**Kick-off: floor scrubbing robot**

Our customer runs stations, exhibition halls and car parks. It cleans them with its own crews and pays its own mechanics. Night shifts are hard to staff, so it wants a robot that sweeps up small litter, scrubs and dries the floor in one pass, unattended. An attendant must also be able to ride it, standing, to a spill.

We plan 300 a year, as a middle-priced product.

**Cleaning**
- Scrubbed width 800 mm; swept width at least 1 m.
- At least 120 L of clean water on board, and room to take 120 L back. At least 1 L of litter.
- Steady contact over dips and humps of 5 mm, and as brushes wear.
- Two hours of work per charge, on the customer's 36 V chargers.

**Getting about**
- At least 1.3 m/s.
- Aisles 1.3 m wide; turning back within a 2 m cross passage.
- Thresholds of 20 mm. Ramps of 10%, dry or wet, with or without the attendant.
- Parked length and height at most 1.5 m each: it waits in short bays, and staff must see over it.
- At most 500 kg without water, for the older floors.

**People**
- Attendant up to 120 kg.
- It must notice people and stairs, slow down near them, and stop on touch within the give of whatever touches them. An emergency stop must be within the attendant's reach.

**Upkeep**
- Floors are wet with detergent and gritty.
- Brushes, wiping edges and battery must be changeable with hand tools, without emptying the machine of its other contents.

**Our side**
We are a sheet-metal and welding shop that buys in its plastics. The tool budget allows no hard steel mould for any part longer than about 600 mm. Fitters work with ordinary hand tools and one hoist.

The designer's answer:

## What the halls ask of the machine

I budget 400 kg for the machine, 140 kg for water and 120 kg for the attendant.

- **Ramp, unattended:** 540 kg on 10% needs 527 N, plus 106 N of rolling drag at 2%. On a 125 mm wheel radius that is 79 N m.
- **Ramp, ridden:** 660 kg needs 97 N m.
- **Platform:** 1200 N, up to the far edge of the mat.
- **Suction:** water rises about 1 m, which takes 10 kPa.

## Where the length and the turning go

| Choice | Taken | Weighed against | Why it loses |
|---|---|---|---|
| Steering | front wheel, ±93° | front wheel, ±45° | turning back takes about 2.9 m |
| Drive | that same front wheel | two driven rear wheels and castors | better grip, but two gear motors and brakes to buy and repair; the ramps call for them after all |
| Brushes | two rollers | two discs of 400 mm or more | discs do not lift litter into a bin |
| Attendant | folding platform | fixed platform | parked length 1677 mm |
| Battery | lithium iron phosphate, 70 kg | lead-acid, about 240 kg | machine reaches 570 kg |

At 90° of steering the robot turns about the middle of its rear axle. The nose sweeps 1.06 m to one side and the side brush starts 0.58 m out on the other, so turning back takes about 1.64 m.

From front to rear stand the drive wheel, the scrub deck, the rear axle and the squeegee. The battery and waste tank lie ahead of the clean tank.

## One wheel that drives and steers

The wheel drive gives 84 N m rated and 190 peak. Its 3000 rpm motor and 26:1 gearbox turn the wheel at 115 rpm, or 1.5 m/s.

With the waste tank full, about 60% of 540 kg rests on this wheel. Turning it on the spot takes 3180 N × 0.7 × 20 mm = 45 N m; the steering gives 60. Its ratio is 28 × 108/20 = 151.

The fork hangs from a crossed roller ring with a hollow middle, through which the motor's leads pass. The ring's seat and the motor's bore are milled in one set-up, because they set the gears' distance. The handwheel stands 243 mm off centre, so it steers through an encoder.

## Keeping bristles on an uneven floor

Two rollers, 150 mm across and 800 long, turn at 850 rpm through 3:1 belts and throw litter into a bin behind them. Side brushes widen the swept path to 1160 mm.

Four links 220 mm long keep the deck level through its 80 mm lift. The lifting pin runs in a 20 mm slot. At work it sits half-way, so the deck follows ±10 mm. A 25 N/mm spring, compressed 12 mm there, adds 300 N to the deck's weight.

## Catching the water in a turn

The squeegee trails from a pivot and swings ±30°. Its blades are 932 mm wide and reach 66 mm past the rollers at each end. The beam rocks ±2°, and its lifting pin also has a slot.

A relief valve limits suction to 14 kPa. Over the waste tank's 0.63 × 0.84 m roof that is about 7.4 kN, so four hollow pillars prop the roof and also take the tank's screws.

## Carrying water and a rider

Two 50 × 50 × 4 rails run 1200 mm. A rider stands about 480 mm behind the axle: 1200 × 0.48 = 576 N m, or 288 per rail. With a section modulus of about 9800 mm³ that is 29 MPa; with the rider at a far corner of the mat, one rail takes 1200 × 0.588 = 706 N m, or 72 MPa. S235 yields at 235, which leaves room for shocks.

At the far edge of the mat the platform loads its hinge with about 6.9 kN, and at a far corner one side takes most of it. On a 12 mm pin, in a bush backed only by the platform's 4 mm side wall, that would be 6900 / (12 × 4) = 144 MPa, and the pin could bend. So a 20 mm axle runs through both hangers, and a welded boss helps to back 10 mm of each bronze bush: 6900 / (20 × 10) = 35 MPa. The load acts 12 mm from the middle of the hanger, which is 83 N m, or about 113 MPa in the axle, whose ends are tapped M10; 303 yields at 190 or more. Washers at both ends hold the axle endways, and retaining compound in one hanger keeps it from turning.

## What 300 a year pays for

| Pieces | Material | Process | What it asks of the shape |
|---|---|---|---|
| Hood, lid, tanks | HDPE | rotational moulding | closed shells, 4.5 to 9 mm, opened afterwards |
| Console, panels, door, skirts, bumper | ABS | vacuum forming | open shells, 3.5 or 4 mm, routed edges |
| Side covers, hatch, turret | ABS | injection moulding | draft, thin walls; about 500 mm at most |
| Screen bezel, switch bosses, grip, clip | PA12 | nylon powder printing | small pieces, no tool |
| Frame, fork, bridge, platform | mild steel S235 | sawn tube, laser, brake, welding | flat blanks, simple bends, paint |
| Deck, bin, squeegee | stainless 304 | laser, brake, rolling, welding | no paint to wear off in grit |
| Spindles, sleeves, platform axle | stainless 303 | turning | round steps |
| Housings, pulleys, handwheel | aluminium 6061-T6 | turning | round steps |
| Steering gear, pinion | steel C45 | hobbing | open tooth ends |
| Tray, rack, tank cover | aluminium 5052 | laser | flat |
| Blades, mat | natural rubber | cutting | flat sheet |

Motors, drives, battery, wheels, brushes, actuators, pump, valves and sensors are bought. So are the bearings, which are stainless and sealed in the deck.

## Leads and hoses that must move

Heavy leads run mostly along the right side; signals run along both. Five leads twist with the fork inside the gear's 60 mm bore. The spray hose crosses to the deck in one free bow, so that lifting does not kink it. The suction hose is a stretch hose.

The stop button and both safety edges act on a safety relay, which opens the drives' contactor and cuts the 24 V to actuators, pump and valves.

## Built from below, then filled from above

1. Weld and paint the frame.
2. Fit steering, wheels, squeegee and deck, mostly from below.
3. Fit the vacuum motor, electronics and platform.
4. Lower in battery, tray and tanks; screw battery and tanks down from above.
5. Fit the bridge with its computer and lidar, then the covers and controls.

For service, two screws free the bearing plate at a roller's idle end, and the roller draws out under the skirt. The squeegee beam hangs on two hand knobs. With the side panels off, the battery unscrewed and disconnected, and one sensor lead unclipped, the battery slides out to the left onto a lift table, with the tanks in place.

## Check against the brief

- **Widths:** met; 800 mm scrubbed, 1160 swept, within a 1.3 m aisle.
- **Length and height:** met; 1388 mm over the safety edge, 1350 high, of 1500 each.
- **Mass:** met as drawn: a piece-by-piece estimate gives about 430 kg of the 500 allowed, 30 over my budget; to be weighed.
- **Turning:** met, about 1.64 m in a passage of 2.
- **Speed:** met, 1.5 m/s against 1.3.
- **Clean water:** met; 356 × 806 × 502 mm inside is 144 L, about 142 after grooves and ribs.
- **Water taken back:** to be tested. The float should stop suction at about 130 L, so a tank filled by hand to the neck is not fully recovered.
- **Litter:** met; 38 × 47.5 × 832 mm = 1.5 L.
- **Floor contact:** missed by the side brushes, to be tested for rollers and squeegee. Deck and squeegee follow ±10 mm at their lifting pins, but the deck cannot tilt: when a hump lifts one roller, the other keeps contact only by the bend of its bristles. As the rollers wear, the deck's actuator can lower its pin 10 mm further. The side brushes' arms can rise from the deck but not drop below it, so new brushes may miss a dip. They must drop 10 mm more, plus their wear, but at about 15 mm their rear bristles meet the deck's end plates: the arms' stops and pivots and the brushes' places are still to be worked out together.
- **Two hours:** to be tested; 200 Ah at about 95 A, with every motor at its rating, gives 2.1 h when new. Aged to 80%, the battery must average under 80 A or be larger. Whether the customer's chargers suit lithium cells must be checked.
- **Thresholds:** missed, though the clearance is there: 28 mm under the anti-tip wheels with deck and squeegee raised. Climbing 20 mm from a standstill with a full clean tank should fail at the rear wheels: they then carry 2120 + 1370 × 0.55/0.76 = 3110 N, and pulling them over takes 3110 × 68/105 = 2010 N, where the drive's peak gives 1520. With the waste tank full it should fail at the front wheel, as 3180 N × √(125² − 105²) mm is 216 N m and the peak 190.
- **Ramp, dry, unattended:** torque not shown, even with the deck raised: 79 of 84 N m, or 83 at 430 kg, at a guessed 2% of drag. The rear motors named below must help. Grip, and scrubbing uphill, are to be tested.
- **Ramp, wet:** missed; I expect it to hold about 5%.
- **Ramp, ridden:** missed with a full clean tank. The rider takes 1200 × 480/760 = 758 N off the driven wheel. This is the price of one front drive. The 97 N m are also above the drive's rated 84, so even with grip it could climb only briefly. On this ramp or the wet one it could slide back into someone: both rear wheels need geared motors with spring brakes, sized for ramps and threshold, within the 70 kg still free. Their size, their room beside the axle hangers and their share of the battery are still to be worked out. Whatever this list calls still to be worked out is not in the model below; all of it must be in before release.
- **Rider's weight:** to be tested. By the sums above, rails, axle and bushes bear 1200 N, even with the rider at a far corner of the mat. The platform's side walls and the tube that stops it still need sums.
- **Emergency stop:** met; the button is 0.35 m ahead of the middle of the mat and about 0.1 m from the grab handle. In the key switch's place it would be 0.57 m ahead, and the attendant might have to lean forward.
- **Stopping on touch:** missed. Near anything the controller slows the robot to 0.15 m/s, which slows work in aisles. On a wet floor, where the drive wheel just holds a 5% ramp, it brakes at 0.5 m/s² on the level and stops in 23 mm. A safety edge with 20 mm of travel would not allow that; both edges have 40 mm, which leaves 0.11 s for the brake. That holds only without the attendant: with one aboard and a full clean tank the drive wheel carries 1430 N instead of 2190, brakes 660 kg at about 0.26 m/s² and needs 43 mm, more than the edges give. This too calls for brakes on the rear wheels. From 0.3 m/s even a dry stop at 3 m/s² takes 15 mm, and each 0.05 s before the brake bites adds another 15 mm. With every wheel braked, wet grip that just holds the 10% ramp gives 1 m/s², so from 0.15 m/s it would stop in 11 mm and leave 0.19 s. Down a wet ramp it needs longer, which must be tested. The edges cannot stop it from full speed, and only the nose has them. A safety-rated lidar must hold the speed limit, and the sides and tail need edges too. The lidar's room in the nose and its hold on the drive are still to be worked out, and so are firm bars behind those edges, clear of side brushes, rollers, bin and platform.
- **People and stairs:** missed at the sides and tail, and for stairs ahead on a wet floor; to be tested for people ahead. Lidars, cameras and ultrasonic sensors look out for people, and two drop sensors see the floor about 0.9 m ahead of the drive wheel. From 1.5 m/s a wet stop takes 2.25 m, or 1.1 with every wheel braked, so they must also look further ahead. More must watch the sides and tail, for turns and reversing: from where they can see past side brushes, squeegee and the lowered platform is still to be worked out.
- **Changing wear parts and battery:** met, with hand tools. The service manual must prescribe a lift table for the 70 kg battery to slide onto, or it could drop on someone.
- **Drying:** missed in the tightest turns, to be tested elsewhere. In a turn about the rear axle the squeegee slides almost along its blades; how to leave no water there is still to be worked out.
- **Wet and grit:** not shown. Deck and squeegee are stainless, the deck's bearings sealed, but the motors' protection class must be specified.
- **Our shop:** mould length met, about 500 of 600 mm; assembly with hand tools and one hoist is to be tried.
- **Cost:** not costed; it must be, against a middle price, before release.

Two weak spots remain. With the waste tank full it tips sideways at an estimated 12°, so speed is limited by steering angle, and two anti-tip wheels stand under the nose. Across a 10% ramp, the allowed 1 m/s² in a turn already amounts to 11.5°, so that limit must fall on slopes. The waste tank's cover is held to its foam gasket only by the suction and the lid's weight, and its seal needs a test.

design.py (build123d, millimetres) builds the pieces and their assembly, and ends with product, the parts list, where each made piece names the folder of its shop programs. Its other words: bodies: what moves as one, the first standing still; joins: how the copies of a body hold; joints: a tree, each at 0 in the pose drawn; stops: copies that meet at the end of a range; loops: pins that close a linkage; couples: gears, screws, belts and cables; rolls: how it runs on the floor; springs: their two ends; cables: drawn only; order: each copy with the way it comes from, and how far; show: about six seconds of the product at work; along: threaded on before the wire is fixed; carries: the load of its use; yearly: how many are made in a year; spec: the ratings, loads, sizes and flows of such a product; drives: what moves each axis; tools: tool points with their payload. Part 1 of 5:

FILE: design.py
"""SC80 Pro floor scrubbing robot. It drives toward -x; +y is the driver's right."""

import functools
import math

from build123d import *


def steps(a, b, n):
    return [a + (b - a) * k / n for k in range(n + 1)]


def polar(r, angles, middle=(0, 0)):
    return [(middle[0] + r * math.cos(math.radians(a)), middle[1] + r * math.sin(math.radians(a))) for a in angles]


def grid(xs, ys):
    return [(x, y) for x in xs for y in ys]


def corners(dx, dy, middle=(0, 0)):
    return grid((middle[0] - dx, middle[0] + dx), (middle[1] - dy, middle[1] + dy))


def about(size, middle=0):
    return middle - size / 2, middle + size / 2


SIDES = (1, -1)

# ---- Skin: one rounded body, upright below its waist
HALF_L, HALF_W = 659, 481
WAIST, CROWN = 730, 420  # heights
FULL_FRONT, FULL_REAR, FULL_SIDE, FULL_TOP = 5, 7.8, 5, 5  # 2 would be an ellipse
BOW = 0.34  # share of a plain ellipse, which crowns sides, ends and top
SEAM_Z, HOOD_WALL, HOOD_FLANGE, HOOD_ROUND = 880, 6, 40, 11
PANEL_T, PANEL_Z, PANEL_Y, GAP = 4, (330, 874), 321, 3
SKIRT_Z, BUMPER_TOP, TUCK = 190, 295, 10
DOOR_Z, DOOR_BULGE = 610, 20
PANEL_HOLE, HOOD_HOLE, COVER_WASHER = 9, 10, (18, 1)  # a cover may lie 2 mm off the frame, and grow with heat, under its screws' captive washers
LID_EDGE = [(-458, 0), (-446, 94), (-415, 184), (-364, 259), (-297, 311), (-218, 338), (-128, 350), (-37, 354), (35, 354)]  # middle of the gap
LID_X, LID_GAP, LID_Z, LID_WALL = 62.5, 6, 1087, 4.5
HINGE_Z, HINGE_Y, HINGE_L, LID_OPEN = 1145, 70, 60, 80
GRIP_X, GRIP, GRIP_Z = -254, (62, 108), 1108
CONSOLE_X, CONSOLE_Y, CONSOLE_REAR = 68, 291, (610, 641)  # front edge, half width, rear corners and middle
CONSOLE_T, CONSOLE_SPOT, CONSOLE_LIFT = 3.5, 2.8, 0.6  # wall, wall at spot faces, height over the hood
SLOPE = 6
DESK = Plane(Pos(100, 0, 1174) * Rot(0, SLOPE, 0))  # the console's flat top
DESK_EDGE = [(100, 0), (101, 90), (112, 165), (160, 218), (240, 246), (320, 260), (420, 260), (500, 240), (545, 170), (554, 0)]
DESK_RAMP = 30
TURRET_EDGE = [(111, 0), (121, 66), (150, 122), (196, 143), (255, 120), (300, 65), (317, 0)]
LIDAR_X, LIDAR_D, LIDAR_Z = 200, 110, (1277, 1350)
COVER_T, COVER_LIFT, TURRET_WALL = 2.5, 0.3, 3.2  # moulded covers
SIDE_EDGE = [(40, 895), (62, 940), (95, 995), (146, 1063), (190, 1098), (228, 1114)]  # front seam of a side cover, x and z
POD_X, POD_Z, POD_OUT = (180, 256, 425), (893, 962, 1112), 41
CAMERA, POD_CAMERA_Z = (60, 18, 12), 938  # depth camera

# ---- On the console, in its own plane
SCREEN_AT, SCREEN = (343, 0), (178, 286)
STOP_AT, BUTTON_AT, KEY_AT, TOGGLE_AT, WHEEL_AT = (373, -213), (296, -213), (150, -202), (229, 214), (364, 243)
DESK_SCREWS = [(218, y) for y in (-250, 250)]
TURRET_SCREWS = [(u, y) for u in (54, 149) for y in (-111, 111)]
BEZEL_SCREWS = [(SCREEN_AT[0] + u, y) for u in (-70, 70) for y in (-153, 153)]
BOSS_H, BOSS_FLANK = 3, 6  # round each switch; separate pieces, as the console is routed face down
HANDWHEEL_D, KNOB_R, KNOB_ANGLE = 164, 66, 106
HANDLE_D, HANDLE_LEGS, HANDLE_Z, HANDLE_BEND = 22, (0, 134), (4, 125), 33
HANDLE_AT, HANDLE_TOE, HANDLE_LEAN = (291, -308), 4.5, 8  # it follows the shoulder

# ---- Frame
RAIL, RAIL_Y, RAIL_Z, RAIL_L = (50, 4, 6), 215, 400, 1200  # size, wall, corner
CROSS_X = (-575, -255, -70, 90, 250, 575)
TUBE = (30, 2, 4)
PLATE = 10  # hangers, links and lugs
FLOOR_Z, RIM_Z, TRAY_Z = (425, 429), (876, SEAM_Z), (680, 683)
TAB_T, PAD_T, EDGE_INSET = 8, 2.5, 8  # the last: from the skin to the edge of the floor
TAB_INSET = PANEL_T + PAD_T + TAB_T
POSTS = grid([-585], [-215, 215]) + grid([95], [-445, 445]) + grid([515], [-325, 325])
BEARER_X, BEARER_Y = (-365, -45), 385
LUG_H = 22  # from a lug's foot to its hole
PIVOT_D, BUSH_D, BUSH_L, BUSH_PRESS = 12, 14, 11, 0.08
END_PLAY, BEARING_PLAY = 0.5, 0.2  # on each side of a bush; between a hub and its ball bearing
SHIM = 1 + END_PLAY  # a bush's flange and its play

# ---- Running gear
WHEEL_R, FRONT_X, REAR_X, TRACK = 125, -420, 340, 630
STEER_RANGE, MODULE, GEAR_TEETH, PINION_TEETH, BACKLASH = 93, 2, 108, 20, 0.15
PINION_Y = MODULE * (GEAR_TEETH + PINION_TEETH) / 2
STEER_Z, SLEW_D, SLEW_PILOT, MOTOR_PILOT = FLOOR_Z[0] - RAIL[0] - PLATE, 210, 2, 36  # underside of the steering plate; depth of the ring's seat in it; H7 bore
SLEW_SEAT = SLEW_D + 0.15  # the ring may lie 0.075 off centre, which changes the 0.3 of backlash by 0.06
SLEW_Z, GEAR_Z, GEAR_BOSS, FORK_T, CHEEK_Y = (STEER_Z + SLEW_PILOT - 25, STEER_Z + SLEW_PILOT), 319, 8, 12, (66, 78)
FORK_Z = GEAR_Z - GEAR_BOSS - FORK_T
GEAR_GUARD, GEAR_GUARD_SCREWS = (114, 154, 51), corners(54, 167)  # half length, half width, depth
SLEW_OUTER, SLEW_INNER, SLEW_SINK = polar(93.5, range(0, 360, 30)), polar(56, range(0, 360, 30)), 7.5
STEER_SCREWS = corners(33, 33)
GEARBOX_SCREWS, WHEEL_STUDS = polar(70, range(0, 360, 60)), polar(36, range(18, 360, 72))

# ---- Nose guard. The controller slows the robot to 0.15 m/s near anything; from there it stops in 23 mm on a wet floor, inside the 40 mm of travel of the safety edges, but with a rider it may need 43
BAR, BAR_INSET, BAR_Z, TOE_SETBACK = (35, 8, 310), 5.5, (239, 51), 20  # width, thickness, half length; behind the bumper and at toe height
STRUT_X, TIP_WHEEL_AT = -610, (-525, 65.5)  # the anti-tip wheels clear a 25 mm step, and land after 6 degrees of lean
EDGE_H, EDGE_OUT, BUMP_OUT, EDGE_GRIP = 30, 25, 50, 10  # safety edges: height, lead of the lower and of the upper one over the body, hold on the toe bar
DROP_AT, DROP_AIM = grid([-600], (170, -170)), 25

# ---- Scrub deck
DECK_X, DECK_HALF, DECK_Y, DECK_TOP, DECK_T, END_T = -8, 170, 406, 163, 3, 6
ROLLER_X, ROLLER_R, ROLLER_L, MOTOR_Z = 85, 75, 800, 225
PULLEY_D, MOTOR_PULLEY_D, RIB_PITCH, RIBS, BELT_S = 96, 32, 2.34, 6, 21.5  # belt section PJ; its middle from the end plate
HOUSING_SCREWS, MOTOR_SCREWS = polar(31.5, (90, 210, 330)), corners(28, 28)
IDLER_SCREWS, GUARD_SCREWS = [(-55, 92), (55, 92)], [(-158, 120), (-12, 120)]
LINK_L, LINK_Y, LINK_Z, DECK_LIFT = 220, 180, (215, 275), 80
LINK_RUN = math.sqrt(LINK_L**2 - (DECK_LIFT / 2) ** 2)
LINK_TILT = math.degrees(math.asin(DECK_LIFT / 2 / LINK_L))
SLOT, SLOT_W, SLOT_Y, SLOT_LUG_TOP = 20, 10.3, 12, 12  # each actuator's pin lifts at the top of a slot, and lets its load float below that
DECK_SPRING = (4.5, 32, 7, 74, 72)  # wire, outside, turns, free and fitted length: 25 N/mm, which adds 300 N to the deck's weight at half of the slot
DECK_CLOSED, DECK_PIN_Z = 290, DECK_TOP + TUBE[0] + LUG_H + SLOT  # the actuator's stroke is DECK_LIFT + SLOT
TOWER_X, TOWER_HALF, TOWER_Z = DECK_X + 19, 51, DECK_PIN_Z + DECK_CLOSED + DECK_LIFT + LUG_H
SPRING_Z = DECK_PIN_Z + SLOT_LUG_TOP + 3
ROLLER_PLAY, ROLLER_PAD, SOCKET_D = 5, 6, 22.6  # a roller floats on its spindles between two foam pads: room at each end, free pad, bore
BRUSH_X, BRUSH_Y, BRUSH_R = -324, 400, 180
BRUSH_H, BRUSH_TILT = 97, 1  # they sweep with their front edge
ARM_Y, ARM_Z, ARM_RISE = 347, 130, 8
BRUSH_SCREWS = polar(25, range(45, 360, 90))
VALVE_X, TAIL_LEAN = -10, 20  # the spray hose runs in one wide bow from the water valve, over the roller motor, to a tail that leans forward
END_HALF = DECK_HALF + 4
BIN_X, BIN_Y, BIN_Z, BIN_KNOB = (167, 208), DECK_Y + PLATE + 1.5, (46, 95, 150), (188, 165)  # floor, lip and back; 1.5 litres to the lip

# ---- Squeegee
SWING_X, SWING_RANGE, HUB_Z, HUB_D = 250, 30, (265, 354), 45
YOKE_X = SWING_X + HUB_D / 2 + PLATE
LIFT_PIVOT, LIFT_TOP, LIFT_PIN = (YOKE_X + LUG_H, 190), (YOKE_X + LUG_H, 330), (505, 182)
LIFT_CLOSED, LIFT_STROKE = 226, 30  # its end switches are the working places: 11 degrees up, and the pin in the middle of its slot
ROLL_X, ROLL_RANGE, MOUNT_T = (611, 655), 2, 6  # outer faces of the lugs on which the beam rocks
BEAM_REAR, BEAM_FRONT, BEAM_Y, BEAM_Z = (671, 1000), (623, 1400), 470, (64, 74)  # x in the middle and radius
BEAM_WALL, BLADE_T, STRAP_T, BLADE_SCREW_Z, BLADE_SCREW_S, BLADE_WEAR = 4, 4, 1.5, 47, steps(-400, 400, 8), 6
PORT_AT, KNOBS_AT, END_ROLLERS = (644, -85), grid([639], [-135, 135]), grid([508], [-462, 462])
CASTOR_AT, ROLL_Z = (566, 37.5), BEAM_Z[1] + MOUNT_T + LUG_H
SWING_STOPS = polar(33, [s * (SWING_RANGE + math.degrees(math.acos((HUB_D / 2 - 6.5) / 33))) for s in SIDES])

# ---- Platform
STEP_BUSH = (20, 23, 11.5, 30, 1.5)  # bore, outside, length, flange and its thickness
STEP_AT, STEP_Y, STEP_L, STEP_HEEL, STEP_DROP = (653, 285), RAIL_Y + RAIL[0] / 2 - STEP_BUSH[4] - END_PLAY, 315, 70, 24
MAT, MAT_Y, PEDAL, PEDAL_Y, PEDAL_TRAVEL, TREAD_START = (215, 280), -80, (200, 110), 140, 3, 60

# ---- Tanks, battery and electrics
WASTE_WALL, CLEAN_WALL, SHEET = 9, 7, 4  # SHEET: floor, rim, bridge and kick panel
TANK_NOOK = 4  # radius of the tanks' hollow corners, inside and outside
WASTE_X, WASTE_Y, WASTE_H, WASTE_R = (-560, 72), 420, 395, (230, 70, 60)  # front corners, rear corners, top edge
CLEAN_X, CLEAN_Y, CLEAN_H, CLEAN_R = (118, 488), 410, 516, (50, 50, 25)
BEAD_Y, BEAD_Z, BEAD_R, BEAD_DEPTH = (-200, 0, 200), (110, 400), 50, 15  # they stiffen the clean tank
GROOVE_Z, GROOVE_DEPTH, CLAMP_T, CLAMP_X, CLAMP_HOLE = (70, 120), 26, 3, (230, 390), 25  # clamps hold it down by a groove in each side
CLEAN_SCREWS = grid(CLAMP_X, about(2 * (CLEAN_Y + CLAMP_HOLE)))
SPOUT_X, SPOUT_Y, SPOUT_H, SPOUT_TOP, SPOUT_GAP, FILLER_AT, FILLER_BORE = -40, (225, 345), 60, CLEAN_H + 20, 6, (16, 285), 70  # its spout reaches under the lid
WELL_Y, WELL, WELL_FLOOR = (-290, 145), (12, 70, 74), 46  # four hollow pillars prop the waste tank's roof against the suction, and take its screws
WASTE_SCREWS = grid(BEARER_X, WELL_Y)
FLUTE_X, FLUTE_Y, FLUTE_DEPTH = (-270, -130), ((-90, 90), (-250, -10)), 22  # they stiffen its sides, front and rear
MANHOLE_AT, MANHOLE_D, COLLAR_D, COLLAR_H = (-215, -70), 356, 380, 40  # a sunken collar keeps the rim flat
FLOAT_X, CAGE_OFFSET, CAGE_Z = 60, 140, 1001
GASKET_H, TANK_COVER_T, SUCTION = 9, 3, 0.14  # the suction pulls the foam down to 6; bar, which lifts water 1.4 m
VACUUM_AT, DRAIN_AT, OUTLET_AT, FILL_AT, INLET_AT = (-470, -140), (15, -345), (445, 330), (420, 120), (-130, 985)
WASTE_LEVEL_AT, CLEAN_LEVEL_AT, CLEAN_LOW_AT, RELIEF_AT, EXHAUST_AT = (85, 985), (300, -200), (310, 40), (-200, 290), (VACUUM_AT[0], -370)
OVERFLOW_AT, OVERFLOW_WAY, OVERFLOW_TIP = (230, -365), (94, -385), (36, 0, 30)
VACUUM_FEET = polar(82, (90, 210, 330))
BATTERY_X, BATTERY_Y, BATTERY_H = (-345, -65), 350, 240
BATTERY_SCREWS = grid((-300, -110), (-360, 360))
RISER_AT, LOOM_AT, LOOM_STEP = (524, -130), (572, 280), 11
RACK_X, RACK_T, KICK_X, KICK_TOP, BRIDGE_Y = 500, 5, 600, 612, 312
EAR_T, FLOOR_EAR_T = 2, 2.5  # the thicker ears keep their screws short of tank and battery
BRIDGE = DESK.offset(-82 - CONSOLE_SPOT)
HANDLE = Plane(BRIDGE.location * Pos(*HANDLE_AT) * Rot(0, 0, HANDLE_TOE) * Rot(HANDLE_LEAN, 0, 0))
BRIDGE_SCREWS = grid([92], (-250, -50, 190)) + grid([517], (-250, -50, 250))
RACK_SCREWS, KICK_SCREWS = grid((-325, 325), (480, 830)), grid(steps(-160, 160, 4), [RAIL_Z])
BOARDS = {"Relay board": ((20, 640), (180, 100)), "Controller board": ((30, 790), (170, 100))}  # place on the rack, size
ANTENNA_AT = (657, 250)
TERMINALS = {  # middles of the boards' sockets
    "Relay board": {**dict(zip(("supply", "deck", "squeegee", "fill", "valve", "pump", "light"), grid((-70, -46, -16, 12, 33, 54, 72), [-38]))), "control": (-24, 42)},
    "Controller board": {
        **dict(zip(("supply", "left drop", "safety", "relays", "battery", "drives", "sonars", "right drop", "presence"), grid((-69, -57, -42, -20, 12, 25, 39, 53, 66), [-42]))),
        **dict(zip(("deck", "squeegee", "pedal", "computer", "waste level", "clean full", "clean low", "toggle", "handwheel"), grid((-66, -52, -36, -15, 11, 22, 33, 46, 62), [42]))),
        "platform": (68, 0),
    },
}


# ======== Features that many pieces use

CUT, KEEP = Mode.SUBTRACT, Mode.INTERSECT
UP = (Align.CENTER, Align.CENTER, Align.MIN)
CLEAR = {3: 3.4, 4: 4.5, 5: 5.5, 6: 6.6, 8: 9, 10: 11}  # clearance holes
PILOT, RIVET_HOLE = 2.3, 7  # for a tapping screw 2.9 and a rivet nut M5
WELD_NUT = {6: (11, 5, 8), 8: (14, 6.5, 10.5)}  # DIN 929: across flats, height, hole for its collar


def ease(t):
    t = min(max(t, 0), 1)
    return t * t * (3 - 2 * t)


def facing(at, way, across=None):
    """A place at a point, with its z along way."""
    return Plane(at, x_dir=across, z_dir=way).location


def rod(d, start, end, mode=Mode.ADD):
    way = Vector(end) - Vector(start)
    with Locations(facing(start, way)):
        Cylinder(d / 2, way.length, align=UP, mode=mode)


def disc(d, z0, z1, at=((0, 0),), mode=Mode.ADD):
    with Locations(*[(x, y, z0) for x, y in at]):
        Cylinder(d / 2, z1 - z0, align=UP, mode=mode)


def holes(d, at, z0, z1, plane=Plane.XY):
    with Locations(*[plane.location * Pos(x, y, z0) for x, y in at]):
        Cylinder(d / 2, z1 - z0, align=UP, mode=CUT)


def block(xs, ys, zs, r=0, mode=Mode.ADD, plane=Plane.XY):
    """A box between limits, its upright edges rounded by r."""
    with BuildSketch(plane.offset(zs[0])) as plan:
        with Locations((sum(xs) / 2, sum(ys) / 2)):
            RectangleRounded(xs[1] - xs[0], ys[1] - ys[0], r) if r else Rectangle(xs[1] - xs[0], ys[1] - ys[0])
    extrude(plan.sketch, zs[1] - zs[0], dir=plane.z_dir, mode=mode)


def outline(points, r=0):
    """A polygon with rounded corners."""
    with BuildSketch() as shape:
        with BuildLine():
            Polyline(*points, close=True)
        make_face()
        if r:
            fillet(shape.vertices(), r)
    return shape.sketch


def mirrored(half):
    """The points of an outline from those of its +y half."""
    return half + [(x, -y) for x, y in half[::-1] if y]


def oval(points):
    return Face(Wire([Edge.make_spline([Vector(*p) for p in points], periodic=True)]))


def prism(shape, z0, z1, mode=Mode.ADD, plane=Plane.XY):
    extrude(plane.offset(z0) * shape, z1 - z0, dir=plane.z_dir, mode=mode)


def turned(profile, mode=Mode.ADD):
    """Revolves points (diameter, z) about z."""
    revolve(Plane.XZ * outline([(d / 2, z) for d, z in profile]), Axis.Z, mode=mode)


def bent(points, t):
    """The section of a sheet t thick that follows points on its left; inside radius 1.5 t."""
    line = [Vector(*p) for p in points]
    ways = [(b - a).normalized() for a, b in zip(line, line[1:])]
    pairs = list(zip([ways[0], *ways], [*ways, ways[-1]]))
    far = [p + Vector(-(a + b).Y, (a + b).X) * (t / (1 + a.dot(b))) for p, (a, b) in zip(line, pairs)]
    with BuildSketch() as section:
        add(outline(line + far[::-1]))
        for near, other, (a, b) in list(zip(line, far, pairs))[1:-1]:
            outer, inner = (near, other) if a.cross(b).Z > 0 else (other, near)
            for corner, r in ((inner, 1.5 * t), (outer, 2.5 * t)):
                fillet(section.vertices().sort_by_distance(corner)[0], r)
    return section.sketch


SIDE_VIEW = Plane(origin=(0, 0, 0), x_dir=(1, 0, 0), z_dir=(0, -1, 0))  # x and z as drawn, depth toward -y
END_VIEW = Plane.YZ


# ======== The skin


def level(x, y, z):
    """1 on the skin, less inside it."""
    u, v = abs(x) / HALF_L, abs(y) / HALF_W
    plan = (1 - BOW) * (u ** (FULL_REAR if x > 0 else FULL_FRONT) + v**FULL_SIDE) + BOW * (u * u + v * v)
    return plan + (max(z - WAIST, 0) / CROWN) ** FULL_TOP


def hit(start, way):
    """Where a ray from inside meets the skin."""
    near, far = 0, 1000 / math.hypot(*way)
    for _ in range(36):
        mid = (near + far) / 2
        near, far = (mid, far) if level(*(s + w * mid for s, w in zip(start, way))) < 1 else (near, mid)
    return Vector(*(s + w * near for s, w in zip(start, way)))


def top(x, y):
    return Vector(x, y, WAIST + CROWN * (1 - level(x, y, 0)) ** (1 / FULL_TOP))


def normal(p):
    x, y, z = p
    return Vector(level(x + 0.1, y, z) - level(x - 0.1, y, z), level(x, y + 0.1, z) - level(x, y - 0.1, z), level(x, y, z + 0.1) - level(x, y, z - 0.1)).normalized()


def out(p, by):
    return p + normal(p) * by


def on_skin(p, by=0):
    """A place on the skin, z outward and x level."""
    n = normal(p)
    return facing(out(p, by), n, Vector(0, 0, 1).cross(n))


def girth(angle, z):
    a = math.radians(angle)
    return hit((0, 0, z), (HALF_L * math.cos(a), HALF_W * math.sin(a), 0))


def waistline(inset):
    return oval([tuple(out(girth(a, 0), -inset))[:2] for a in steps(0, 360, 72)[:-1]])


def surface(spot, us, vs, offset=0):
    """A smooth face through spot(u, v), moved along its normals."""
    def moved(u, v):
        n = (spot(u + 0.01, v) - spot(u - 0.01, v)).normalized().cross((spot(u, v + 0.01) - spot(u, v - 0.01)).normalized())
        return spot(u, v) + n.normalized() * offset

    ribs = [Edge.make_spline([moved(u, v) if offset else spot(u, v) for v in vs], parameters=list(range(len(vs)))) for u in us]
    return Shell.make_loft([Wire([rib]) for rib in ribs]).face()


def free_edges(faces):
    edges = [e for f in faces for e in f.edges()]
    return [e for e in edges if sum(e.is_same(other) for other in edges) == 1]


def walled(outer, inner):
    """The solid between an outer and an inner skin, closed along their rims."""
    rims = free_edges(inner)
    bands = [Face.make_surface_from_curves(e, min(rims, key=lambda r: (r @ 0.5 - e @ 0.5).length)) for e in free_edges(outer)]
    return Solid(Shell([*outer, *inner, *bands])).fix()


def sheet(spot, us, vs, t):
    return walled([surface(spot, us, vs)], [surface(spot, us, vs, -t)])


@functools.cache
def dome(inset):
    """The body above the seam, as a solid."""
    rings, leans = [], steps(12, 84, 18)
    for lean in leans:
        c, s = math.cos(math.radians(lean)), math.sin(math.radians(lean))
        ring = [out(hit((0, 0, WAIST), (HALF_L * x * c, HALF_W * y * c, CROWN * s)), -inset) for x, y in polar(1, steps(0, 360, 56)[:-1])]
        if lean in (leans[0], leans[-1]):
            ring = [Vector(p.X, p.Y, ring[0].Z) for p in ring]
        rings.append(Wire([Edge.make_spline(ring, periodic=True, parameters=list(range(57)))]))
    body = Solid.make_loft(rings).split(Plane.XY.offset(SEAM_Z + inset)).solid()
    return body.fillet(HOOD_ROUND - inset, body.faces().sort_by(Axis.Z)[0].edges())


def lid_plan(grow):
    middle = Edge.make_spline([Vector(*p) for p in LID_EDGE], tangents=[(0, 1, 0), (1, 0, 0)])
    half = [middle @ t + Vector(0, 0, 1).cross(middle % t) * grow for t in steps(0, 1, 12)]
    x, y, r = LID_X + grow, half[-1].Y, LID_X - LID_EDGE[-1][0] + grow
    with BuildSketch() as plan:
        with BuildLine():
            Spline(*[(p.X, -p.Y) for p in half[:0:-1]], *half, tangents=[(-1, 0), (1, 0)])
            RadiusArc((x - r, y), (x, y - r), r)
            Line((x, y - r), (x, r - y))
            RadiusArc((x, r - y), (x - r, -y), r)
        make_face()
    return plan.sketch


@functools.cache
def hood_openings():
    """Under the lid and the console."""
    with BuildSketch() as plan:
        add(lid_plan(LID_GAP / 2))
        add(outline([(40, -275), (555, -275), (555, 275), (40, 275)], 20))
        fillet([v for v in plan.vertices() if abs(abs(v.Y) - 275) < 1 and v.X < 100], 8)
    return plan.sketch


def flank(x, z, side=1):
    return hit((x, 0, z), (0, side, 0))


def nose(y, z):
    return hit((0, y, z), (-1, 0, 0))


SIDE_SCREWS = {s: [top(242, 360 * s), top(517, 362 * s), flank(110, 915, s), flank(440, 915, s)] for s in SIDES}
HATCH_SCREWS = [nose(y, 912) for y in (-85, 85)]
CONSOLE_SCREWS = [top(606, -271), top(634, 0), top(606, 271)]
HOOD_SCREWS = [tuple(out(girth(a, 0), -28))[:2] for a in (25, 65, 115, 160, 200, 245, 295, 335)]
HANDLE_FEET = [hit(HANDLE.from_local_coords((x, -HANDLE_D / 2, 0)), HANDLE.z_dir) for x in HANDLE_LEGS]
HATCH_HOLE = (84, (-660, 0, 1022), (-585, 0, 1022))
POD_HOLES = [flank(POD_X[1] + 10, POD_CAMERA_Z, s) for s in SIDES]
STRIP_X, STRIP_BOW, STRIP_W = 616, 36, 11  # light strip
WIRE_HOLES = [top(STRIP_X, 0), hit((0, ANTENNA_AT[1], SEAM_Z + 12), (1, 0, 0))]
HOOD_HOLES = [(PILOT, SIDE_SCREWS[1] + SIDE_SCREWS[-1] + HATCH_SCREWS + CONSOLE_SCREWS), (6, WIRE_HOLES), (24, POD_HOLES)]


def make_hood():
    with BuildPart() as hood:
        add(dome(0))
        add(dome(HOOD_WALL), mode=CUT)
        prism(waistline(HOOD_FLANGE), SEAM_Z - 1, SEAM_Z + 12, CUT)
        prism(hood_openings(), 950, 1200, CUT)
        for foot in HANDLE_FEET:
            rod(HANDLE_D + 8, foot - HANDLE.z_dir * 20, foot + HANDLE.z_dir * 20, CUT)
        holes(RIVET_HOLE, HOOD_SCREWS, SEAM_Z - 1, SEAM_Z + 10)
        rod(*HATCH_HOLE, CUT)
        for d, points in HOOD_HOLES:
            with Locations(*[on_skin(p) for p in points]):
                Cylinder(d / 2, 20, mode=CUT)
    return hood.part


@functools.cache
def lid_body(inset):
    roof = surface(top, steps(-475, 75, 14), steps(-365, 365, 18), -inset)
    with BuildPart() as body:
        extrude(roof, 120, dir=(0, 0, -1))
        prism(lid_plan(-LID_GAP / 2 - inset), LID_Z + inset, 1200, KEEP)
        fillet(body.faces().sort_by(Axis.Z)[0].edges(), 8 - inset)
        with BuildPart(mode=CUT) as pocket:
            block(about(GRIP[0] + 2 * inset, GRIP_X), about(GRIP[1] + 2 * inset), (GRIP_Z - inset, 1200), 8 + inset)
            fillet(pocket.edges().group_by(Axis.Z)[0], 3 + inset)
    return body.part


LID_SCREWS = [(s * HINGE_Y + y, HINGE_Z - z) for s in SIDES for y in (-18, 18) for z in (20, 42)]
GRIP_SCREWS = grid([GRIP_X], (-30, 30))  # from below


def make_lid():
    with BuildPart() as lid:
        add(lid_body(0))
        add(lid_body(LID_WALL), mode=CUT)
        holes(RIVET_HOLE, LID_SCREWS, LID_X - 12, LID_X, END_VIEW)
        holes(CLEAR[4], GRIP_SCREWS, LID_Z, GRIP_Z + 1)
        holes(10, GRIP_SCREWS, LID_Z, LID_Z + LID_WALL)
    return lid.part


def make_lid_grip():
    rim = top(GRIP_X - GRIP[0] / 2, GRIP[1] / 2).Z - GRIP_Z - 1
    with BuildPart() as grip:
        block(about(GRIP[0] - 1.6), about(GRIP[1] - 1.6), (0, rim), 8)
        fillet(grip.edges().group_by(Axis.Z)[0], 5)
        block(about(GRIP[0] - 6), about(GRIP[1] - 6), (11, rim), 5.5, CUT)
        block((-GRIP[0] / 2 + 2, -GRIP[0] / 2 + 8), about(GRIP[1] - 18), (rim - 4, rim))  # finger ledge
        holes(3.2, [(0, y) for _, y in GRIP_SCREWS], 0, 9)
    return grip.part


@functools.cache
def desk_rim():
    edge = oval(mirrored(DESK_EDGE)).edge()
    return [(*tuple(edge @ t)[:2], *tuple(edge % t)[:2]) for t in steps(0, 1, 240)[:-1]]


def console_spot(along, y):
    """The console's face: the skin, with a ramp up to the flat top."""
    rear = CONSOLE_REAR[1] + 5 - (CONSOLE_REAR[1] - CONSOLE_REAR[0]) * (y / CONSOLE_Y) ** 2
    p = out(top(55 + (rear - 55) * along / 100, y), CONSOLE_LIFT + CONSOLE_T)
    x, y, z = p
    away = max((y - b) * u - (x - a) * v for a, b, u, v in desk_rim())
    flat = DESK.origin.Z - (x - DESK.origin.X) * math.tan(math.radians(SLOPE))
    return Vector(x, y, z + (flat + 3 - z) * ease((DESK_RAMP - away) / (DESK_RAMP + 9)))


def console_skin(inset):
    return surface(console_spot, steps(0, 90, 60) + steps(90, 100, 12)[1:], steps(-303, 303, 70), -inset)


def console_face(inset):
    ramp = console_skin(inset).cut(DESK.location * Pos(-200, -450, -inset) * Solid.make_box(900, 900, 50)).face()
    return [ramp, Face(ramp.inner_wires()[0])]


@functools.cache
def console_plan():
    front = DESK.to_local_coords(out(top(CONSOLE_X, 0), CONSOLE_T)).X
    corner, middle = (DESK.to_local_coords(out(top(x, y), CONSOLE_T)).X for x, y in zip(CONSOLE_REAR, (CONSOLE_Y, 0)))
    with BuildSketch() as plan:
        with BuildLine():
            Polyline((corner, CONSOLE_Y), (front, CONSOLE_Y), (front, -CONSOLE_Y), (corner, -CONSOLE_Y))
            ThreePointArc((corner, -CONSOLE_Y), (middle, 0), (corner, CONSOLE_Y))
        make_face()
        fillet(plan.vertices(), 4)
    return plan.sketch


MAST_AT = (DESK.to_local_coords(Vector(LIDAR_X, 0, 1165)).X, 0)
CONSOLE_HOLES = [(STOP_AT, 22.3), (BUTTON_AT, 22.3), (KEY_AT, 19.3), (TOGGLE_AT, 12.3), (WHEEL_AT, 48), (MAST_AT, 130)]
CONSOLE_SPOTS = [(STOP_AT, 34), (BUTTON_AT, 34), (KEY_AT, 30), (TOGGLE_AT, 22), *[(p, 14) for p in DESK_SCREWS + TURRET_SCREWS + BEZEL_SCREWS]]
CONSOLE_RIM_HOLES = [(p, CLEAR[3]) for p in CONSOLE_SCREWS] + [(WIRE_HOLES[0], CLEAR[4])]
SCREEN_HOLE = (SCREEN[0] - 8, SCREEN[1] - 8)


def make_console():
    """Built in the plane of its flat top."""
    with BuildPart() as console:
        add(DESK.to_local_coords(walled(console_face(0), console_face(CONSOLE_T))))
        prism(console_plan(), -200, 10, KEEP)
        block(about(SCREEN_HOLE[0], SCREEN_AT[0]), about(SCREEN_HOLE[1]), (-10, 1), 6, CUT)
        for at, d in CONSOLE_HOLES:
            holes(d, [at], -30, 1)
        for at, d in CONSOLE_SPOTS:
            holes(d, [at], -CONSOLE_T - 2, -CONSOLE_SPOT)
        holes(CLEAR[4], DESK_SCREWS + TURRET_SCREWS, -10, 1)
        holes(3.2, BEZEL_SCREWS, -10, 1)
        for p, d in CONSOLE_RIM_HOLES:
            with Locations(DESK.location.inverse() * on_skin(p)):
                Cylinder(d / 2, 20, mode=CUT)
    return console.part


def make_light_strip():
    def spot(across, y):
        return out(top(STRIP_X - STRIP_BOW * (y / 264) ** 2 + across, y), CONSOLE_LIFT + CONSOLE_T + 2.5)

    with BuildSketch() as plan:
        SlotArc(Edge.make_three_point_arc(*[tuple(spot(0, y))[:2] for y in (-257, 0, 257)]), STRIP_W)
    with BuildPart() as strip:
        add(sheet(spot, steps(-11, 10, 6), steps(-268, 268, 24), 2.5))
        prism(plan.sketch, SEAM_Z, LIDAR_Z[0], KEEP)
    return strip.part


TURRET_ROWS = [(0, 0.80, 0), (12, 0.73, 0.1), (35, 0.68, 0.3), (70, 0.64, 0.6), (100, 0.62, 0.85), (126, 0.6, 1)]  # height, size, roundness


def turret_foot():
    return oval([(x - DESK.origin.X, y) for x, y in mirrored(TURRET_EDGE)])


@functools.cache
def turret_cone(wall):
    """From the egg on the sloping console to a round neck, plumb under the lidar."""
    rings, foot, edge = [], DESK.from_local_coords(MAST_AT), turret_foot().edge()
    for h, size, roundness in TURRET_ROWS:
        ring = []
        for x, y in polar(1, steps(0, 360, 24)[:-1]):
            reach = max((p - Vector(*MAST_AT)).dot(Vector(x, y)) for p in edge.find_intersection_points(Axis((*MAST_AT, 0), (x, y, 0))))
            r = max(reach * (size + 0.1 * x * x), 70) * (1 - roundness) + 62 * roundness - wall
            ring.append(Vector(r * x, r * y))
        rings.append(Pos(foot + Vector(0, 0, h)) * Rot(0, SLOPE * (1 - h / TURRET_ROWS[-1][0]), 0) * oval(ring))
    return loft(rings, mode=Mode.PRIVATE)


def turret_flange():
    return extrude(DESK * turret_foot(), COVER_T / math.cos(math.radians(SLOPE)), dir=(0, 0, 1), mode=Mode.PRIVATE)


def make_turret():
    with BuildPart() as turret:
        add(turret_flange())
        add(turret_cone(0))
        add(turret_cone(TURRET_WALL), mode=CUT)
        holes(CLEAR[4], TURRET_SCREWS, 0, COVER_T + 1, DESK)
    return turret.part


def make_bezel():
    with BuildPart() as bezel:
        with BuildSketch():
            RectangleRounded(SCREEN[0] + 34, SCREEN[1] + 40, 16)
        extrude(amount=9)
        chamfer(bezel.edges().group_by(Axis.Z)[-1], 7.5)
        fillet(bezel.edges().group_by(Axis.Z)[-1], 8)
        block(about(SCREEN[0]), about(SCREEN[1]), (0, 9), 3, CUT)
        block(about(SCREEN[0] + 10.6), about(SCREEN[1] + 10.6), (0, 6), 3, CUT)  # rebate for the glass
        holes(PILOT, [(u - SCREEN_AT[0], y) for u, y in BEZEL_SCREWS], 0, 7.5)
    return bezel.part


def switch_boss(d, hole):
    with BuildPart() as boss:
        turned([(hole, 0), (d, 0), (d, 0.8), (d - 2 * BOSS_FLANK, BOSS_H), (hole, BOSS_H)])
        fillet(boss.edges().filter_by(GeomType.CIRCLE).group_by(Axis.Z)[-1].sort_by(SortBy.RADIUS)[-1], 6)
    return boss.part


def make_button_boss():
    return switch_boss(46, 22.5)


def make_key_boss():
    return switch_boss(42, 19.5)


def make_toggle_boss():
    return switch_boss(42, 12.5)


def peak(v, start, crest, end):
    """0 at start and end, 1 at the crest: straight flanks with rounded feet and tip."""
    t = (v - start) / (crest - start) if v < crest else (end - v) / (end - crest)
    r = 22 / (crest - start if v < crest else end - crest)
    t = min(max(t, 0), 1)
    return (t * t / (2 * r) if t < r else 1 - r - (1 - t) ** 2 / (2 * r) if t > 1 - r else t - r / 2) / (1 - r)


def side_spot(lean, x):
    a = math.radians(lean)
    p = hit((x, 150, 860), (0, math.cos(a), math.sin(a)))
    return out(p, COVER_LIFT + COVER_T) + Vector(0, POD_OUT * peak(x, *POD_X) * peak(p.Z, *POD_Z), 0)


def drafted(plane, size, r, z0, z1):
    """A rounded rectangle that widens by 1 degree from z0 toward z1."""
    grow = abs(z1 - z0) * math.tan(math.radians(1))
    with BuildPart(mode=Mode.PRIVATE) as body:
        for z, by in ((z0, 0), (z1, grow)):
            with BuildSketch(plane.offset(z)):
                RectangleRounded(size[0] + 2 * by, size[1] + 2 * by, r + by)
        loft()
    return body.part


def camera_boss(floor):
    return drafted(floor, (CAMERA[0] + 5, CAMERA[1] + 5), 4.2, -COVER_T, 45)


def camera_pocket(floor):
    """With holes for two screws from behind and for the lead."""
    with BuildPart(mode=Mode.PRIVATE) as pocket:
        add(drafted(floor, (CAMERA[0] + 0.6, CAMERA[1] + 0.6), 2, 0, 36))
        for d, x in ((CLEAR[3], -22), (10, 0), (CLEAR[3], 22)):
            rod(d, floor.from_local_coords((x, 0, 0)), floor.from_local_coords((x, 0, -COVER_T)))
    return pocket.part


def drafted_rim(look, apex, plan):
    """The outline of a moulding, which widens outward from a far apex. plan(seen) draws it."""
    def seen(points):
        return [tuple(p * (apex / (apex + p.Z)))[:2] for p in map(look.to_local_coords, points)]

    shape = plan(seen)
    return Solid.make_loft([look * Pos(0, 0, z) * scale(shape, 1 + z / apex, about=(0, 0, 0), mode=Mode.PRIVATE).face().outer_wire() for z in (-160, 130)])


def moulded_cover(skin, rim, floor, windows, screws):
    with BuildPart() as cover:
        add(sheet(*skin, COVER_T))
        add(rim, mode=KEEP)
        add(camera_boss(floor) & Solid.extrude(surface(*skin, -COVER_T / 2), floor.z_dir * -80))
        add([camera_pocket(floor), *windows], mode=CUT)
        with Locations(*[on_skin(p) for p in screws]):
            Cylinder(CLEAR[3] / 2, 20, mode=CUT)
    return cover.part


POD_FLOOR = Plane((POD_X[1] + 10, 479, POD_CAMERA_Z), x_dir=(-1, 0, 0), z_dir=(0, 1, 0))  # under the camera
HATCH_FLOOR = Plane((-625, 0, 1014), x_dir=(0, -1, 0), z_dir=(-1, 0, 0))


@functools.cache
def side_features():
    def plan(seen):
        front = seen([flank(x, z) for x, z in SIDE_EDGE])
        upper = seen([top(x, 341) for x in (255, 340, 430, 505)])
        rear = seen([top(532, 345), top(540, 362), top(528, 392), flank(497, 985), flank(478, 930), flank(462, 895)])
        return Face(Wire([Edge.make_spline([Vector(*p) for p in front + upper + rear]), Edge.make_line(rear[-1], front[0])]))

    skin = lambda x, lean: side_spot(lean, -x), steps(-556, -25, 52), steps(1, 60, 40)
    return skin, drafted_rim(Plane((310, 420, 990), POD_FLOOR.x_dir, POD_FLOOR.z_dir), 5000, plan), POD_FLOOR, [], SIDE_SCREWS[1]


@functools.cache
def make_right_cover():
    return moulded_cover(*side_features())


def make_left_cover():
    with BuildPart() as cover:
        add(mirror(make_right_cover(), Plane.XZ, mode=Mode.PRIVATE))
    return cover.part


HATCH_EDGE = [(113, 890), (113, 985), (56, 1071)]  # y and z


@functools.cache
def hatch_features():
    def spot(z, y):
        return out(nose(y, z), COVER_LIFT + COVER_T + 13 * peak(y, -105, 0, 105) ** 0.8 * peak(z, 925, 1003, 1050))

    def plan(seen):
        return outline(seen([nose(y, z) for y, z in HATCH_EDGE] + [nose(-y, z) for y, z in HATCH_EDGE[::-1]]), 12)

    look = Plane((-630, 0, 975), HATCH_FLOOR.x_dir, HATCH_FLOOR.z_dir)
    finger_slot = drafted(Plane((-620, 0, 1059), look.x_dir, look.z_dir), (66, 10), 2, 0, -40)
    return (spot, steps(880, 1080, 28), steps(-122, 122, 26)), drafted_rim(look, 5000, plan), HATCH_FLOOR, [finger_slot], HATCH_SCREWS


def make_hatch():
    return moulded_cover(*hatch_features())


# Panels below the seam
TAB_POINTS = {"right": [flank(x, 0) for x in (-500, -210, 200, 520)], "left": [flank(x, 0, -1) for x in (-500, -210, 200, 520)], "front": [nose(y, 0) for y in (-220, 220)]}
DOOR_POINTS = [hit((0, y, 0), (1, 0, 0)) for y in (-195, 195)]
ALL_TABS = [p for points in TAB_POINTS.values() for p in points]
PANEL_SCREW_Z, SKIRT_SCREW_Z, DOOR_SCREW_Z = (360, 825), 270, (665, 815)
SONARS = {"right": [flank(x, 560) for x in (-400, 300)], "left": [flank(x, 560, -1) for x in (-400, 300)], "front": [nose(y, 560) for y in (-130, 130)]}
DRAIN_CLIP, CUFF_OUT, CLIP_SCREWS = hit((0, -341, 645), (1, 0, 0)), 30, grid([0], (-22, 22))
DRAIN_RISE = out(DRAIN_CLIP, CUFF_OUT) - Vector(0, 0, 260)  # where the drain hose turns upright
DRAIN_EXIT = hit((0, -352, 388), (1, 0, 0))
EDGE_WIRE = nose(-268, 233)  # lead of the safety edge
REACH = {"right": (26, 154), "left": (206, 334), "front": (137, 223), "rear": (-42, 42)}  # degrees round the body
LIMITS = {"right": ((-700, 700), (PANEL_Y, 500)), "left": ((-700, 700), (-500, -PANEL_Y)), "front": ((-700, -500), about(2 * (PANEL_Y - GAP))), "rear": ((500, 700), about(2 * (PANEL_Y - GAP)))}


def wall_spot(angle, z):
    return out(girth(angle, z), -TUCK * (max(255 - z, 0) / (255 - SKIRT_Z)) ** 2.5)


def door_spot(angle, z):
    p = girth(angle, z)
    return out(p, DOOR_BULGE * ease((PANEL_Z[1] + 6 - z) / 42) * ease((z - DOOR_Z + 6) / 42) * ease((PANEL_Y + 2 - abs(p.Y)) / 42))


def panel_grid(where, zs):
    fine = where == "rear" or zs[0] == SKIRT_Z
    return door_spot if where == "rear" else wall_spot, steps(*REACH[where], 70 if where == "rear" else 40), steps(zs[0] - 12, zs[1] + 12, 30 if fine else 12)


def at_height(p, z, by=0):
    """A level place on the wall above the point p of the waistline."""
    return Pos(0, 0, z) * on_skin(p, by - (Vector(p.X, p.Y, z) - hit((0, 0, z), (p.X, p.Y, 0))).dot(normal(p)))


def panel_holes(where, zs):
    if where == "rear":
        return [(at_height(p, z, DOOR_BULGE), PANEL_HOLE) for p in DOOR_POINTS for z in DOOR_SCREW_Z]
    if zs[0] == SKIRT_Z:
        return [(at_height(p, SKIRT_SCREW_Z), PANEL_HOLE) for p in TAB_POINTS[where]] + [(on_skin(EDGE_WIRE), 6)] * (where == "front")
    drain = [*[(Pos(0, 0, z) * on_skin(DRAIN_CLIP), CLEAR[4]) for _, z in CLIP_SCREWS], (on_skin(DRAIN_EXIT), 60)] * (where == "left")
    return [(at_height(p, z), PANEL_HOLE) for p in TAB_POINTS[where] for z in PANEL_SCREW_Z] + [(on_skin(p), 18.5) for p in SONARS[where]] + drain


SKIRT, BUMPER, DOOR = (SKIRT_Z, PANEL_Z[0] - GAP), (SKIRT_Z, BUMPER_TOP), (DOOR_Z, PANEL_Z[1])


def panel(where, zs):
    with BuildPart() as part:
        add(sheet(*panel_grid(where, zs), PANEL_T))
        block(*LIMITS[where], zs, mode=KEEP)
        for place, d in panel_holes(where, zs):
            with Locations(place):
                Cylinder(d / 2, 20, mode=CUT)
    return part.part


def make_right_panel():
    return panel("right", PANEL_Z)


def make_left_panel():
    return panel("left", PANEL_Z)


def make_front_panel():
    return panel("front", PANEL_Z)


def make_right_skirt():
    return panel("right", SKIRT)


def make_left_skirt():
    return panel("left", SKIRT)


def make_bumper():
    return panel("front", BUMPER)


def make_rear_door():
    return panel("rear", DOOR)


def make_bump_strip():
    with BuildPart() as strip:
        around = steps(143, 217, 24), steps(*about(EDGE_H, BAR_Z[0] + BAR[1] / 2), 5)
        add(walled([surface(lambda a, z: out(wall_spot(a, z), BUMP_OUT), *around)], [surface(wall_spot, *around)]))
    return strip.part


def nose_band(front, rear, half, zs, mode=Mode.ADD):
    """Between two copies of the nose's curve, which lie so far behind the front of the upper bumper bar."""
    curve = [out(nose(y, 0), -BAR_INSET) for y in steps(-half, half, 16)]
    with BuildSketch() as band:
        with BuildLine():
            ends = [Spline(*[(p.X + shift, p.Y) for p in curve]) for shift in (front, rear)]
            Line(ends[0] @ 0, ends[1] @ 0)
            Line(ends[0] @ 1, ends[1] @ 1)
        make_face()
    extrude(Plane.XY.offset(zs[0]) * band.sketch, zs[1] - zs[0], dir=(0, 0, 1), mode=mode)


def make_bumper_bar():
    with BuildPart() as bar:
        nose_band(0, BAR[0], BAR[2], (0, BAR[1]))
        for s in SIDES:
            block((STRUT_X, 0), about(PLATE + 0.4, s * (OUTER_SPAN + PLATE) / 2), (0, BAR[1]), mode=CUT)
    return bar.part


def make_toe_edge():
    """It clips over the front of the lower bumper bar."""
    with BuildPart() as edge:
        nose_band(-TOE_SETBACK - BAR_INSET - EDGE_OUT, EDGE_GRIP, BAR[2] - 4, about(EDGE_H, BAR[1] / 2))
        nose_band(0, BAR[0], BAR[2], (0, BAR[1]), CUT)
    return edge.part


def make_nose_strut():
    front, toe, (x, z) = STRUT_X, STRUT_X + TOE_SETBACK, TIP_WHEEL_AT
    shape = outline([(front, 420), (front, BAR_Z[0] - 14), (toe, 110), (toe, z - 23), (x + 22, z - 23), (x + 22, z + 20), (x - 15, 140), (front + 54, 280), (front + 54, 420)], 6)
    return flat(shape, PLATE, (10, [TIP_WHEEL_AT]))


# ======== Frame


def box_tube(section, length, cross_holes=()):
    """Along z, about its middle."""
    size, wall, r = section
    with BuildPart() as tube:
        with BuildSketch():
            RectangleRounded(size, size, r)
            RectangleRounded(size - 2 * wall, size - 2 * wall, r - wall, mode=CUT)
        extrude(amount=length / 2, both=True)
        for d, z, through in cross_holes:
            rod(d, (size, 0, z), (-size * through, 0, z), CUT)
    return tube.part


def flat(shape, t, *drilled):
    """A plate with holes, given as (diameter, places)."""
    with BuildPart() as plate:
        prism(shape, 0, t)
        for d, at in drilled:
            holes(d, at, 0, t)
    return plate.part


def shifted(points, by):
    return [(x + by[0], y + by[1]) for x, y in points]


INNER_SPAN, OUTER_SPAN = 2 * RAIL_Y - RAIL[0], 2 * RAIL_Y + RAIL[0]
POST_L, STUMP_L = RIM_Z[0] - FLOOR_Z[1], TRAY_Z[0] - TUBE[0] - FLOOR_Z[1]


def make_rail():
    return box_tube(RAIL, RAIL_L)


def make_cross_member():
    return box_tube(RAIL, INNER_SPAN)


def make_rear_member():
    return box_tube(RAIL, INNER_SPAN, [(4, y, False) for y, _ in KICK_SCREWS])


def make_axle_beam():
    return box_tube(RAIL, OUTER_SPAN)


def make_post():
    return box_tube(TUBE, POST_L)


def make_rack_post():
    return box_tube(TUBE, POST_L, [(d, z - FLOOR_Z[1] - POST_L / 2, through) for y, z in RACK_SCREWS if y > 0 for d, through in ((CLEAR[6], True), (12, False))])


def make_stump():
    return box_tube(TUBE, STUMP_L)


def make_bearer():
    return box_tube(TUBE, 2 * BEARER_Y + TUBE[0], [(WELD_NUT[8][2], y, True) for y in WELL_Y])


def make_short_bar():
    return box_tube(TUBE, OUTER_SPAN)


def tank_plan(xs, y, front, rear, grow=0):
    with BuildSketch() as plan:
        with Locations((sum(xs) / 2, 0)):
            Rectangle(xs[1] - xs[0] + 2 * grow, 2 * (y + grow))
        ends = plan.vertices().group_by(Axis.X)
        fillet(ends[0], front + grow)
        fillet(plan.vertices().group_by(Axis.X)[-1], rear + grow)
    return plan.sketch


# Boxed units: places, size. Under the floor, on the rack, on the bridge and on the kick panel.
UNDER_FLOOR = {
    "Ball valve": ([(265, 330)], (50, 36, 46)), "Strainer": ([(170, 330)], (50, 50, 95)), "Pump": ([(30, 332)], (140, 60, 70)), "Water valve": ([(VALVE_X, 410)], (50, 36, 62)),
    "Loom clamp": (grid((-400, -280, 130, 500), [-LOOM_AT[1], LOOM_AT[1]]), (14, 40, 54)),
}
ON_RACK = {
    "Traction drive": ([(215, 520)], (140, 110, 55)), "Brush drive": ([(215, 660)], (140, 100, 50)), "Steering drive": ([(65, 500)], (90, 80, 40)), "Contactor": ([(-50, 500)], (50, 70, 55)),
    "Main fuse": ([(215, 795)], (140, 50, 45)), "Safety relay": ([(-232, 780)], (100, 90, 55)), "Converter 24 V": ([(-232, 500)], (110, 75, 35)), "Converter 12 V": ([(-232, 620)], (110, 75, 35)),
}

ON_BRIDGE = {"Computer": ([(285, 0)], (150, 170, 42)), "Router": ([(110, 170)], (70, 90, 26)), "Inertial unit": ([(110, -110)], (36, 36, 18))}
ON_KICK = {
    "Charge contacts": ([(282, 520)], (34, 80, 40)), "Fill coupling": ([(-282, 520)], (34, 70, 40)), "Main switch": ([(280, 587)], (36, 46, 40)),
    "Presence sensor": ([(0, 500)], (34, 30, 18)), "Platform switch": ([(-100, 574)], (34, 26, 21)),
}
TWO_ROWS = ("Main fuse", "Safety relay")  # sockets along both edges


def ear_holes(size):
    """Screws of a boxed unit: two on each ear if it is large."""
    return grid(about(size[0] + 14), about(size[1] - 24) if size[1] >= 100 else [0])


def unit_screws(units):
    return [p for places, size in units.values() for at in places for p in shifted(ear_holes(size), at)]


def board_holes(name):
    w, h = (side / 2 - 5 for side in BOARDS[name][1])
    return grid((-w, 0, w), (-h, h))


BOARD_SCREWS = [p for name, (at, _) in BOARDS.items() for p in shifted(board_holes(name), at)]
FRONT_WAY_X, GROMMET_D, HOSE_GROMMET_D = -490, 48, 32
FLOOR_GROMMETS = grid([LOOM_AT[0], FRONT_WAY_X], [-LOOM_AT[1], LOOM_AT[1]]) + [RISER_AT, EXHAUST_AT, OVERFLOW_WAY]
FLOOR_WAYS = [(70, [(FRONT_X, 0)]), (62, [(DRAIN_AT[0] + 24, DRAIN_AT[1])]), (48, [OUTLET_AT]), (GROMMET_D, FLOOR_GROMMETS)]
VACUUM_SCREWS = shifted(VACUUM_FEET, VACUUM_AT)


def edged_plate(tabs):
    """It follows the skin, with a notch that seats each tab."""
    prism(waistline(EDGE_INSET), 0, SHEET)
    with Locations(*[on_skin(p, -TAB_INSET) for p in tabs]):
        Box(25, 20, TAB_INSET, align=UP, mode=CUT)


def make_base_plate():
    with BuildPart() as floor:
        edged_plate(ALL_TABS)
        block((KICK_X, 700), about(800), (0, SHEET), mode=CUT)
        block(about(100, FRONT_X), about(100, PINION_Y), (0, SHEET), 10, CUT)  # steering motor
        block((DECK_X - 26, DECK_X + 64), about(70), (0, SHEET), 10, CUT)  # deck actuator
        block((BATTERY_X[0] + 25, BATTERY_X[1] - 35), about(INNER_SPAN - 20), (0, SHEET), 20, CUT)  # the battery's case closes it and sheds heat there
        for d, at in FLOOR_WAYS + [(WELD_NUT[8][2], BATTERY_SCREWS + CLEAN_SCREWS), (WELD_NUT[6][2], VACUUM_SCREWS), (4, unit_screws(UNDER_FLOOR))]:
            holes(d, at, 0, SHEET)
    return floor.part


RIM_WAY_Y = (-200, 0, 140)
RIM_GROMMETS = grid([LOOM_AT[0]], RIM_WAY_Y) + [RISER_AT]


def make_rim_plate():
    with BuildPart() as rim:
        edged_plate(ALL_TABS + DOOR_POINTS)
        block((600, ANTENNA_AT[0] + 10), about(44, ANTENNA_AT[1]), (0, SHEET), 5)
        prism(tank_plan(WASTE_X, WASTE_Y, *WASTE_R[:2], 5), 0, SHEET, CUT)
        prism(tank_plan(CLEAN_X, CLEAN_Y, *CLEAN_R[:2], 5), 0, SHEET, CUT)
        for d, at in ((GROMMET_D, RIM_GROMMETS), (WELD_NUT[6][2], BRIDGE_SCREWS), (4, [ANTENNA_AT]), (HOOD_HOLE, HOOD_SCREWS), (HOSE_GROMMET_D, [OVERFLOW_WAY])):
            holes(d, at, 0, SHEET)
    return rim.part


def tab(z0, z1, screws):
    return flat(outline([(-12, z0), (12, z0), (12, z1), (-12, z1)], 2), TAB_T, (5, grid([0], screws)))


def make_upper_tab():
    return tab(PANEL_SCREW_Z[1] - RIM_Z[1] - 15, -0.5, [PANEL_SCREW_Z[1] - RIM_Z[1]])


def make_lower_tab():
    return tab(SKIRT_SCREW_Z - FLOOR_Z[1] - 12, 0, [z - FLOOR_Z[1] for z in (SKIRT_SCREW_Z, PANEL_SCREW_Z[0])])


def make_door_tab():
    return tab(DOOR_SCREW_Z[0] - RIM_Z[1] - 15, -0.5, [z - RIM_Z[1] for z in DOOR_SCREW_Z])


LOW_LIDAR_AT, LOW_CAMERA_AT = (-603, 0), (-608, 100)
LOW_SCREWS = shifted([(0, -38), (0, 38)], LOW_LIDAR_AT) + shifted([(0, -20), (0, 20)], LOW_CAMERA_AT)
DROP_SCREWS = [(x, y + dy) for x, y in DROP_AT for dy in (-22, 22)]
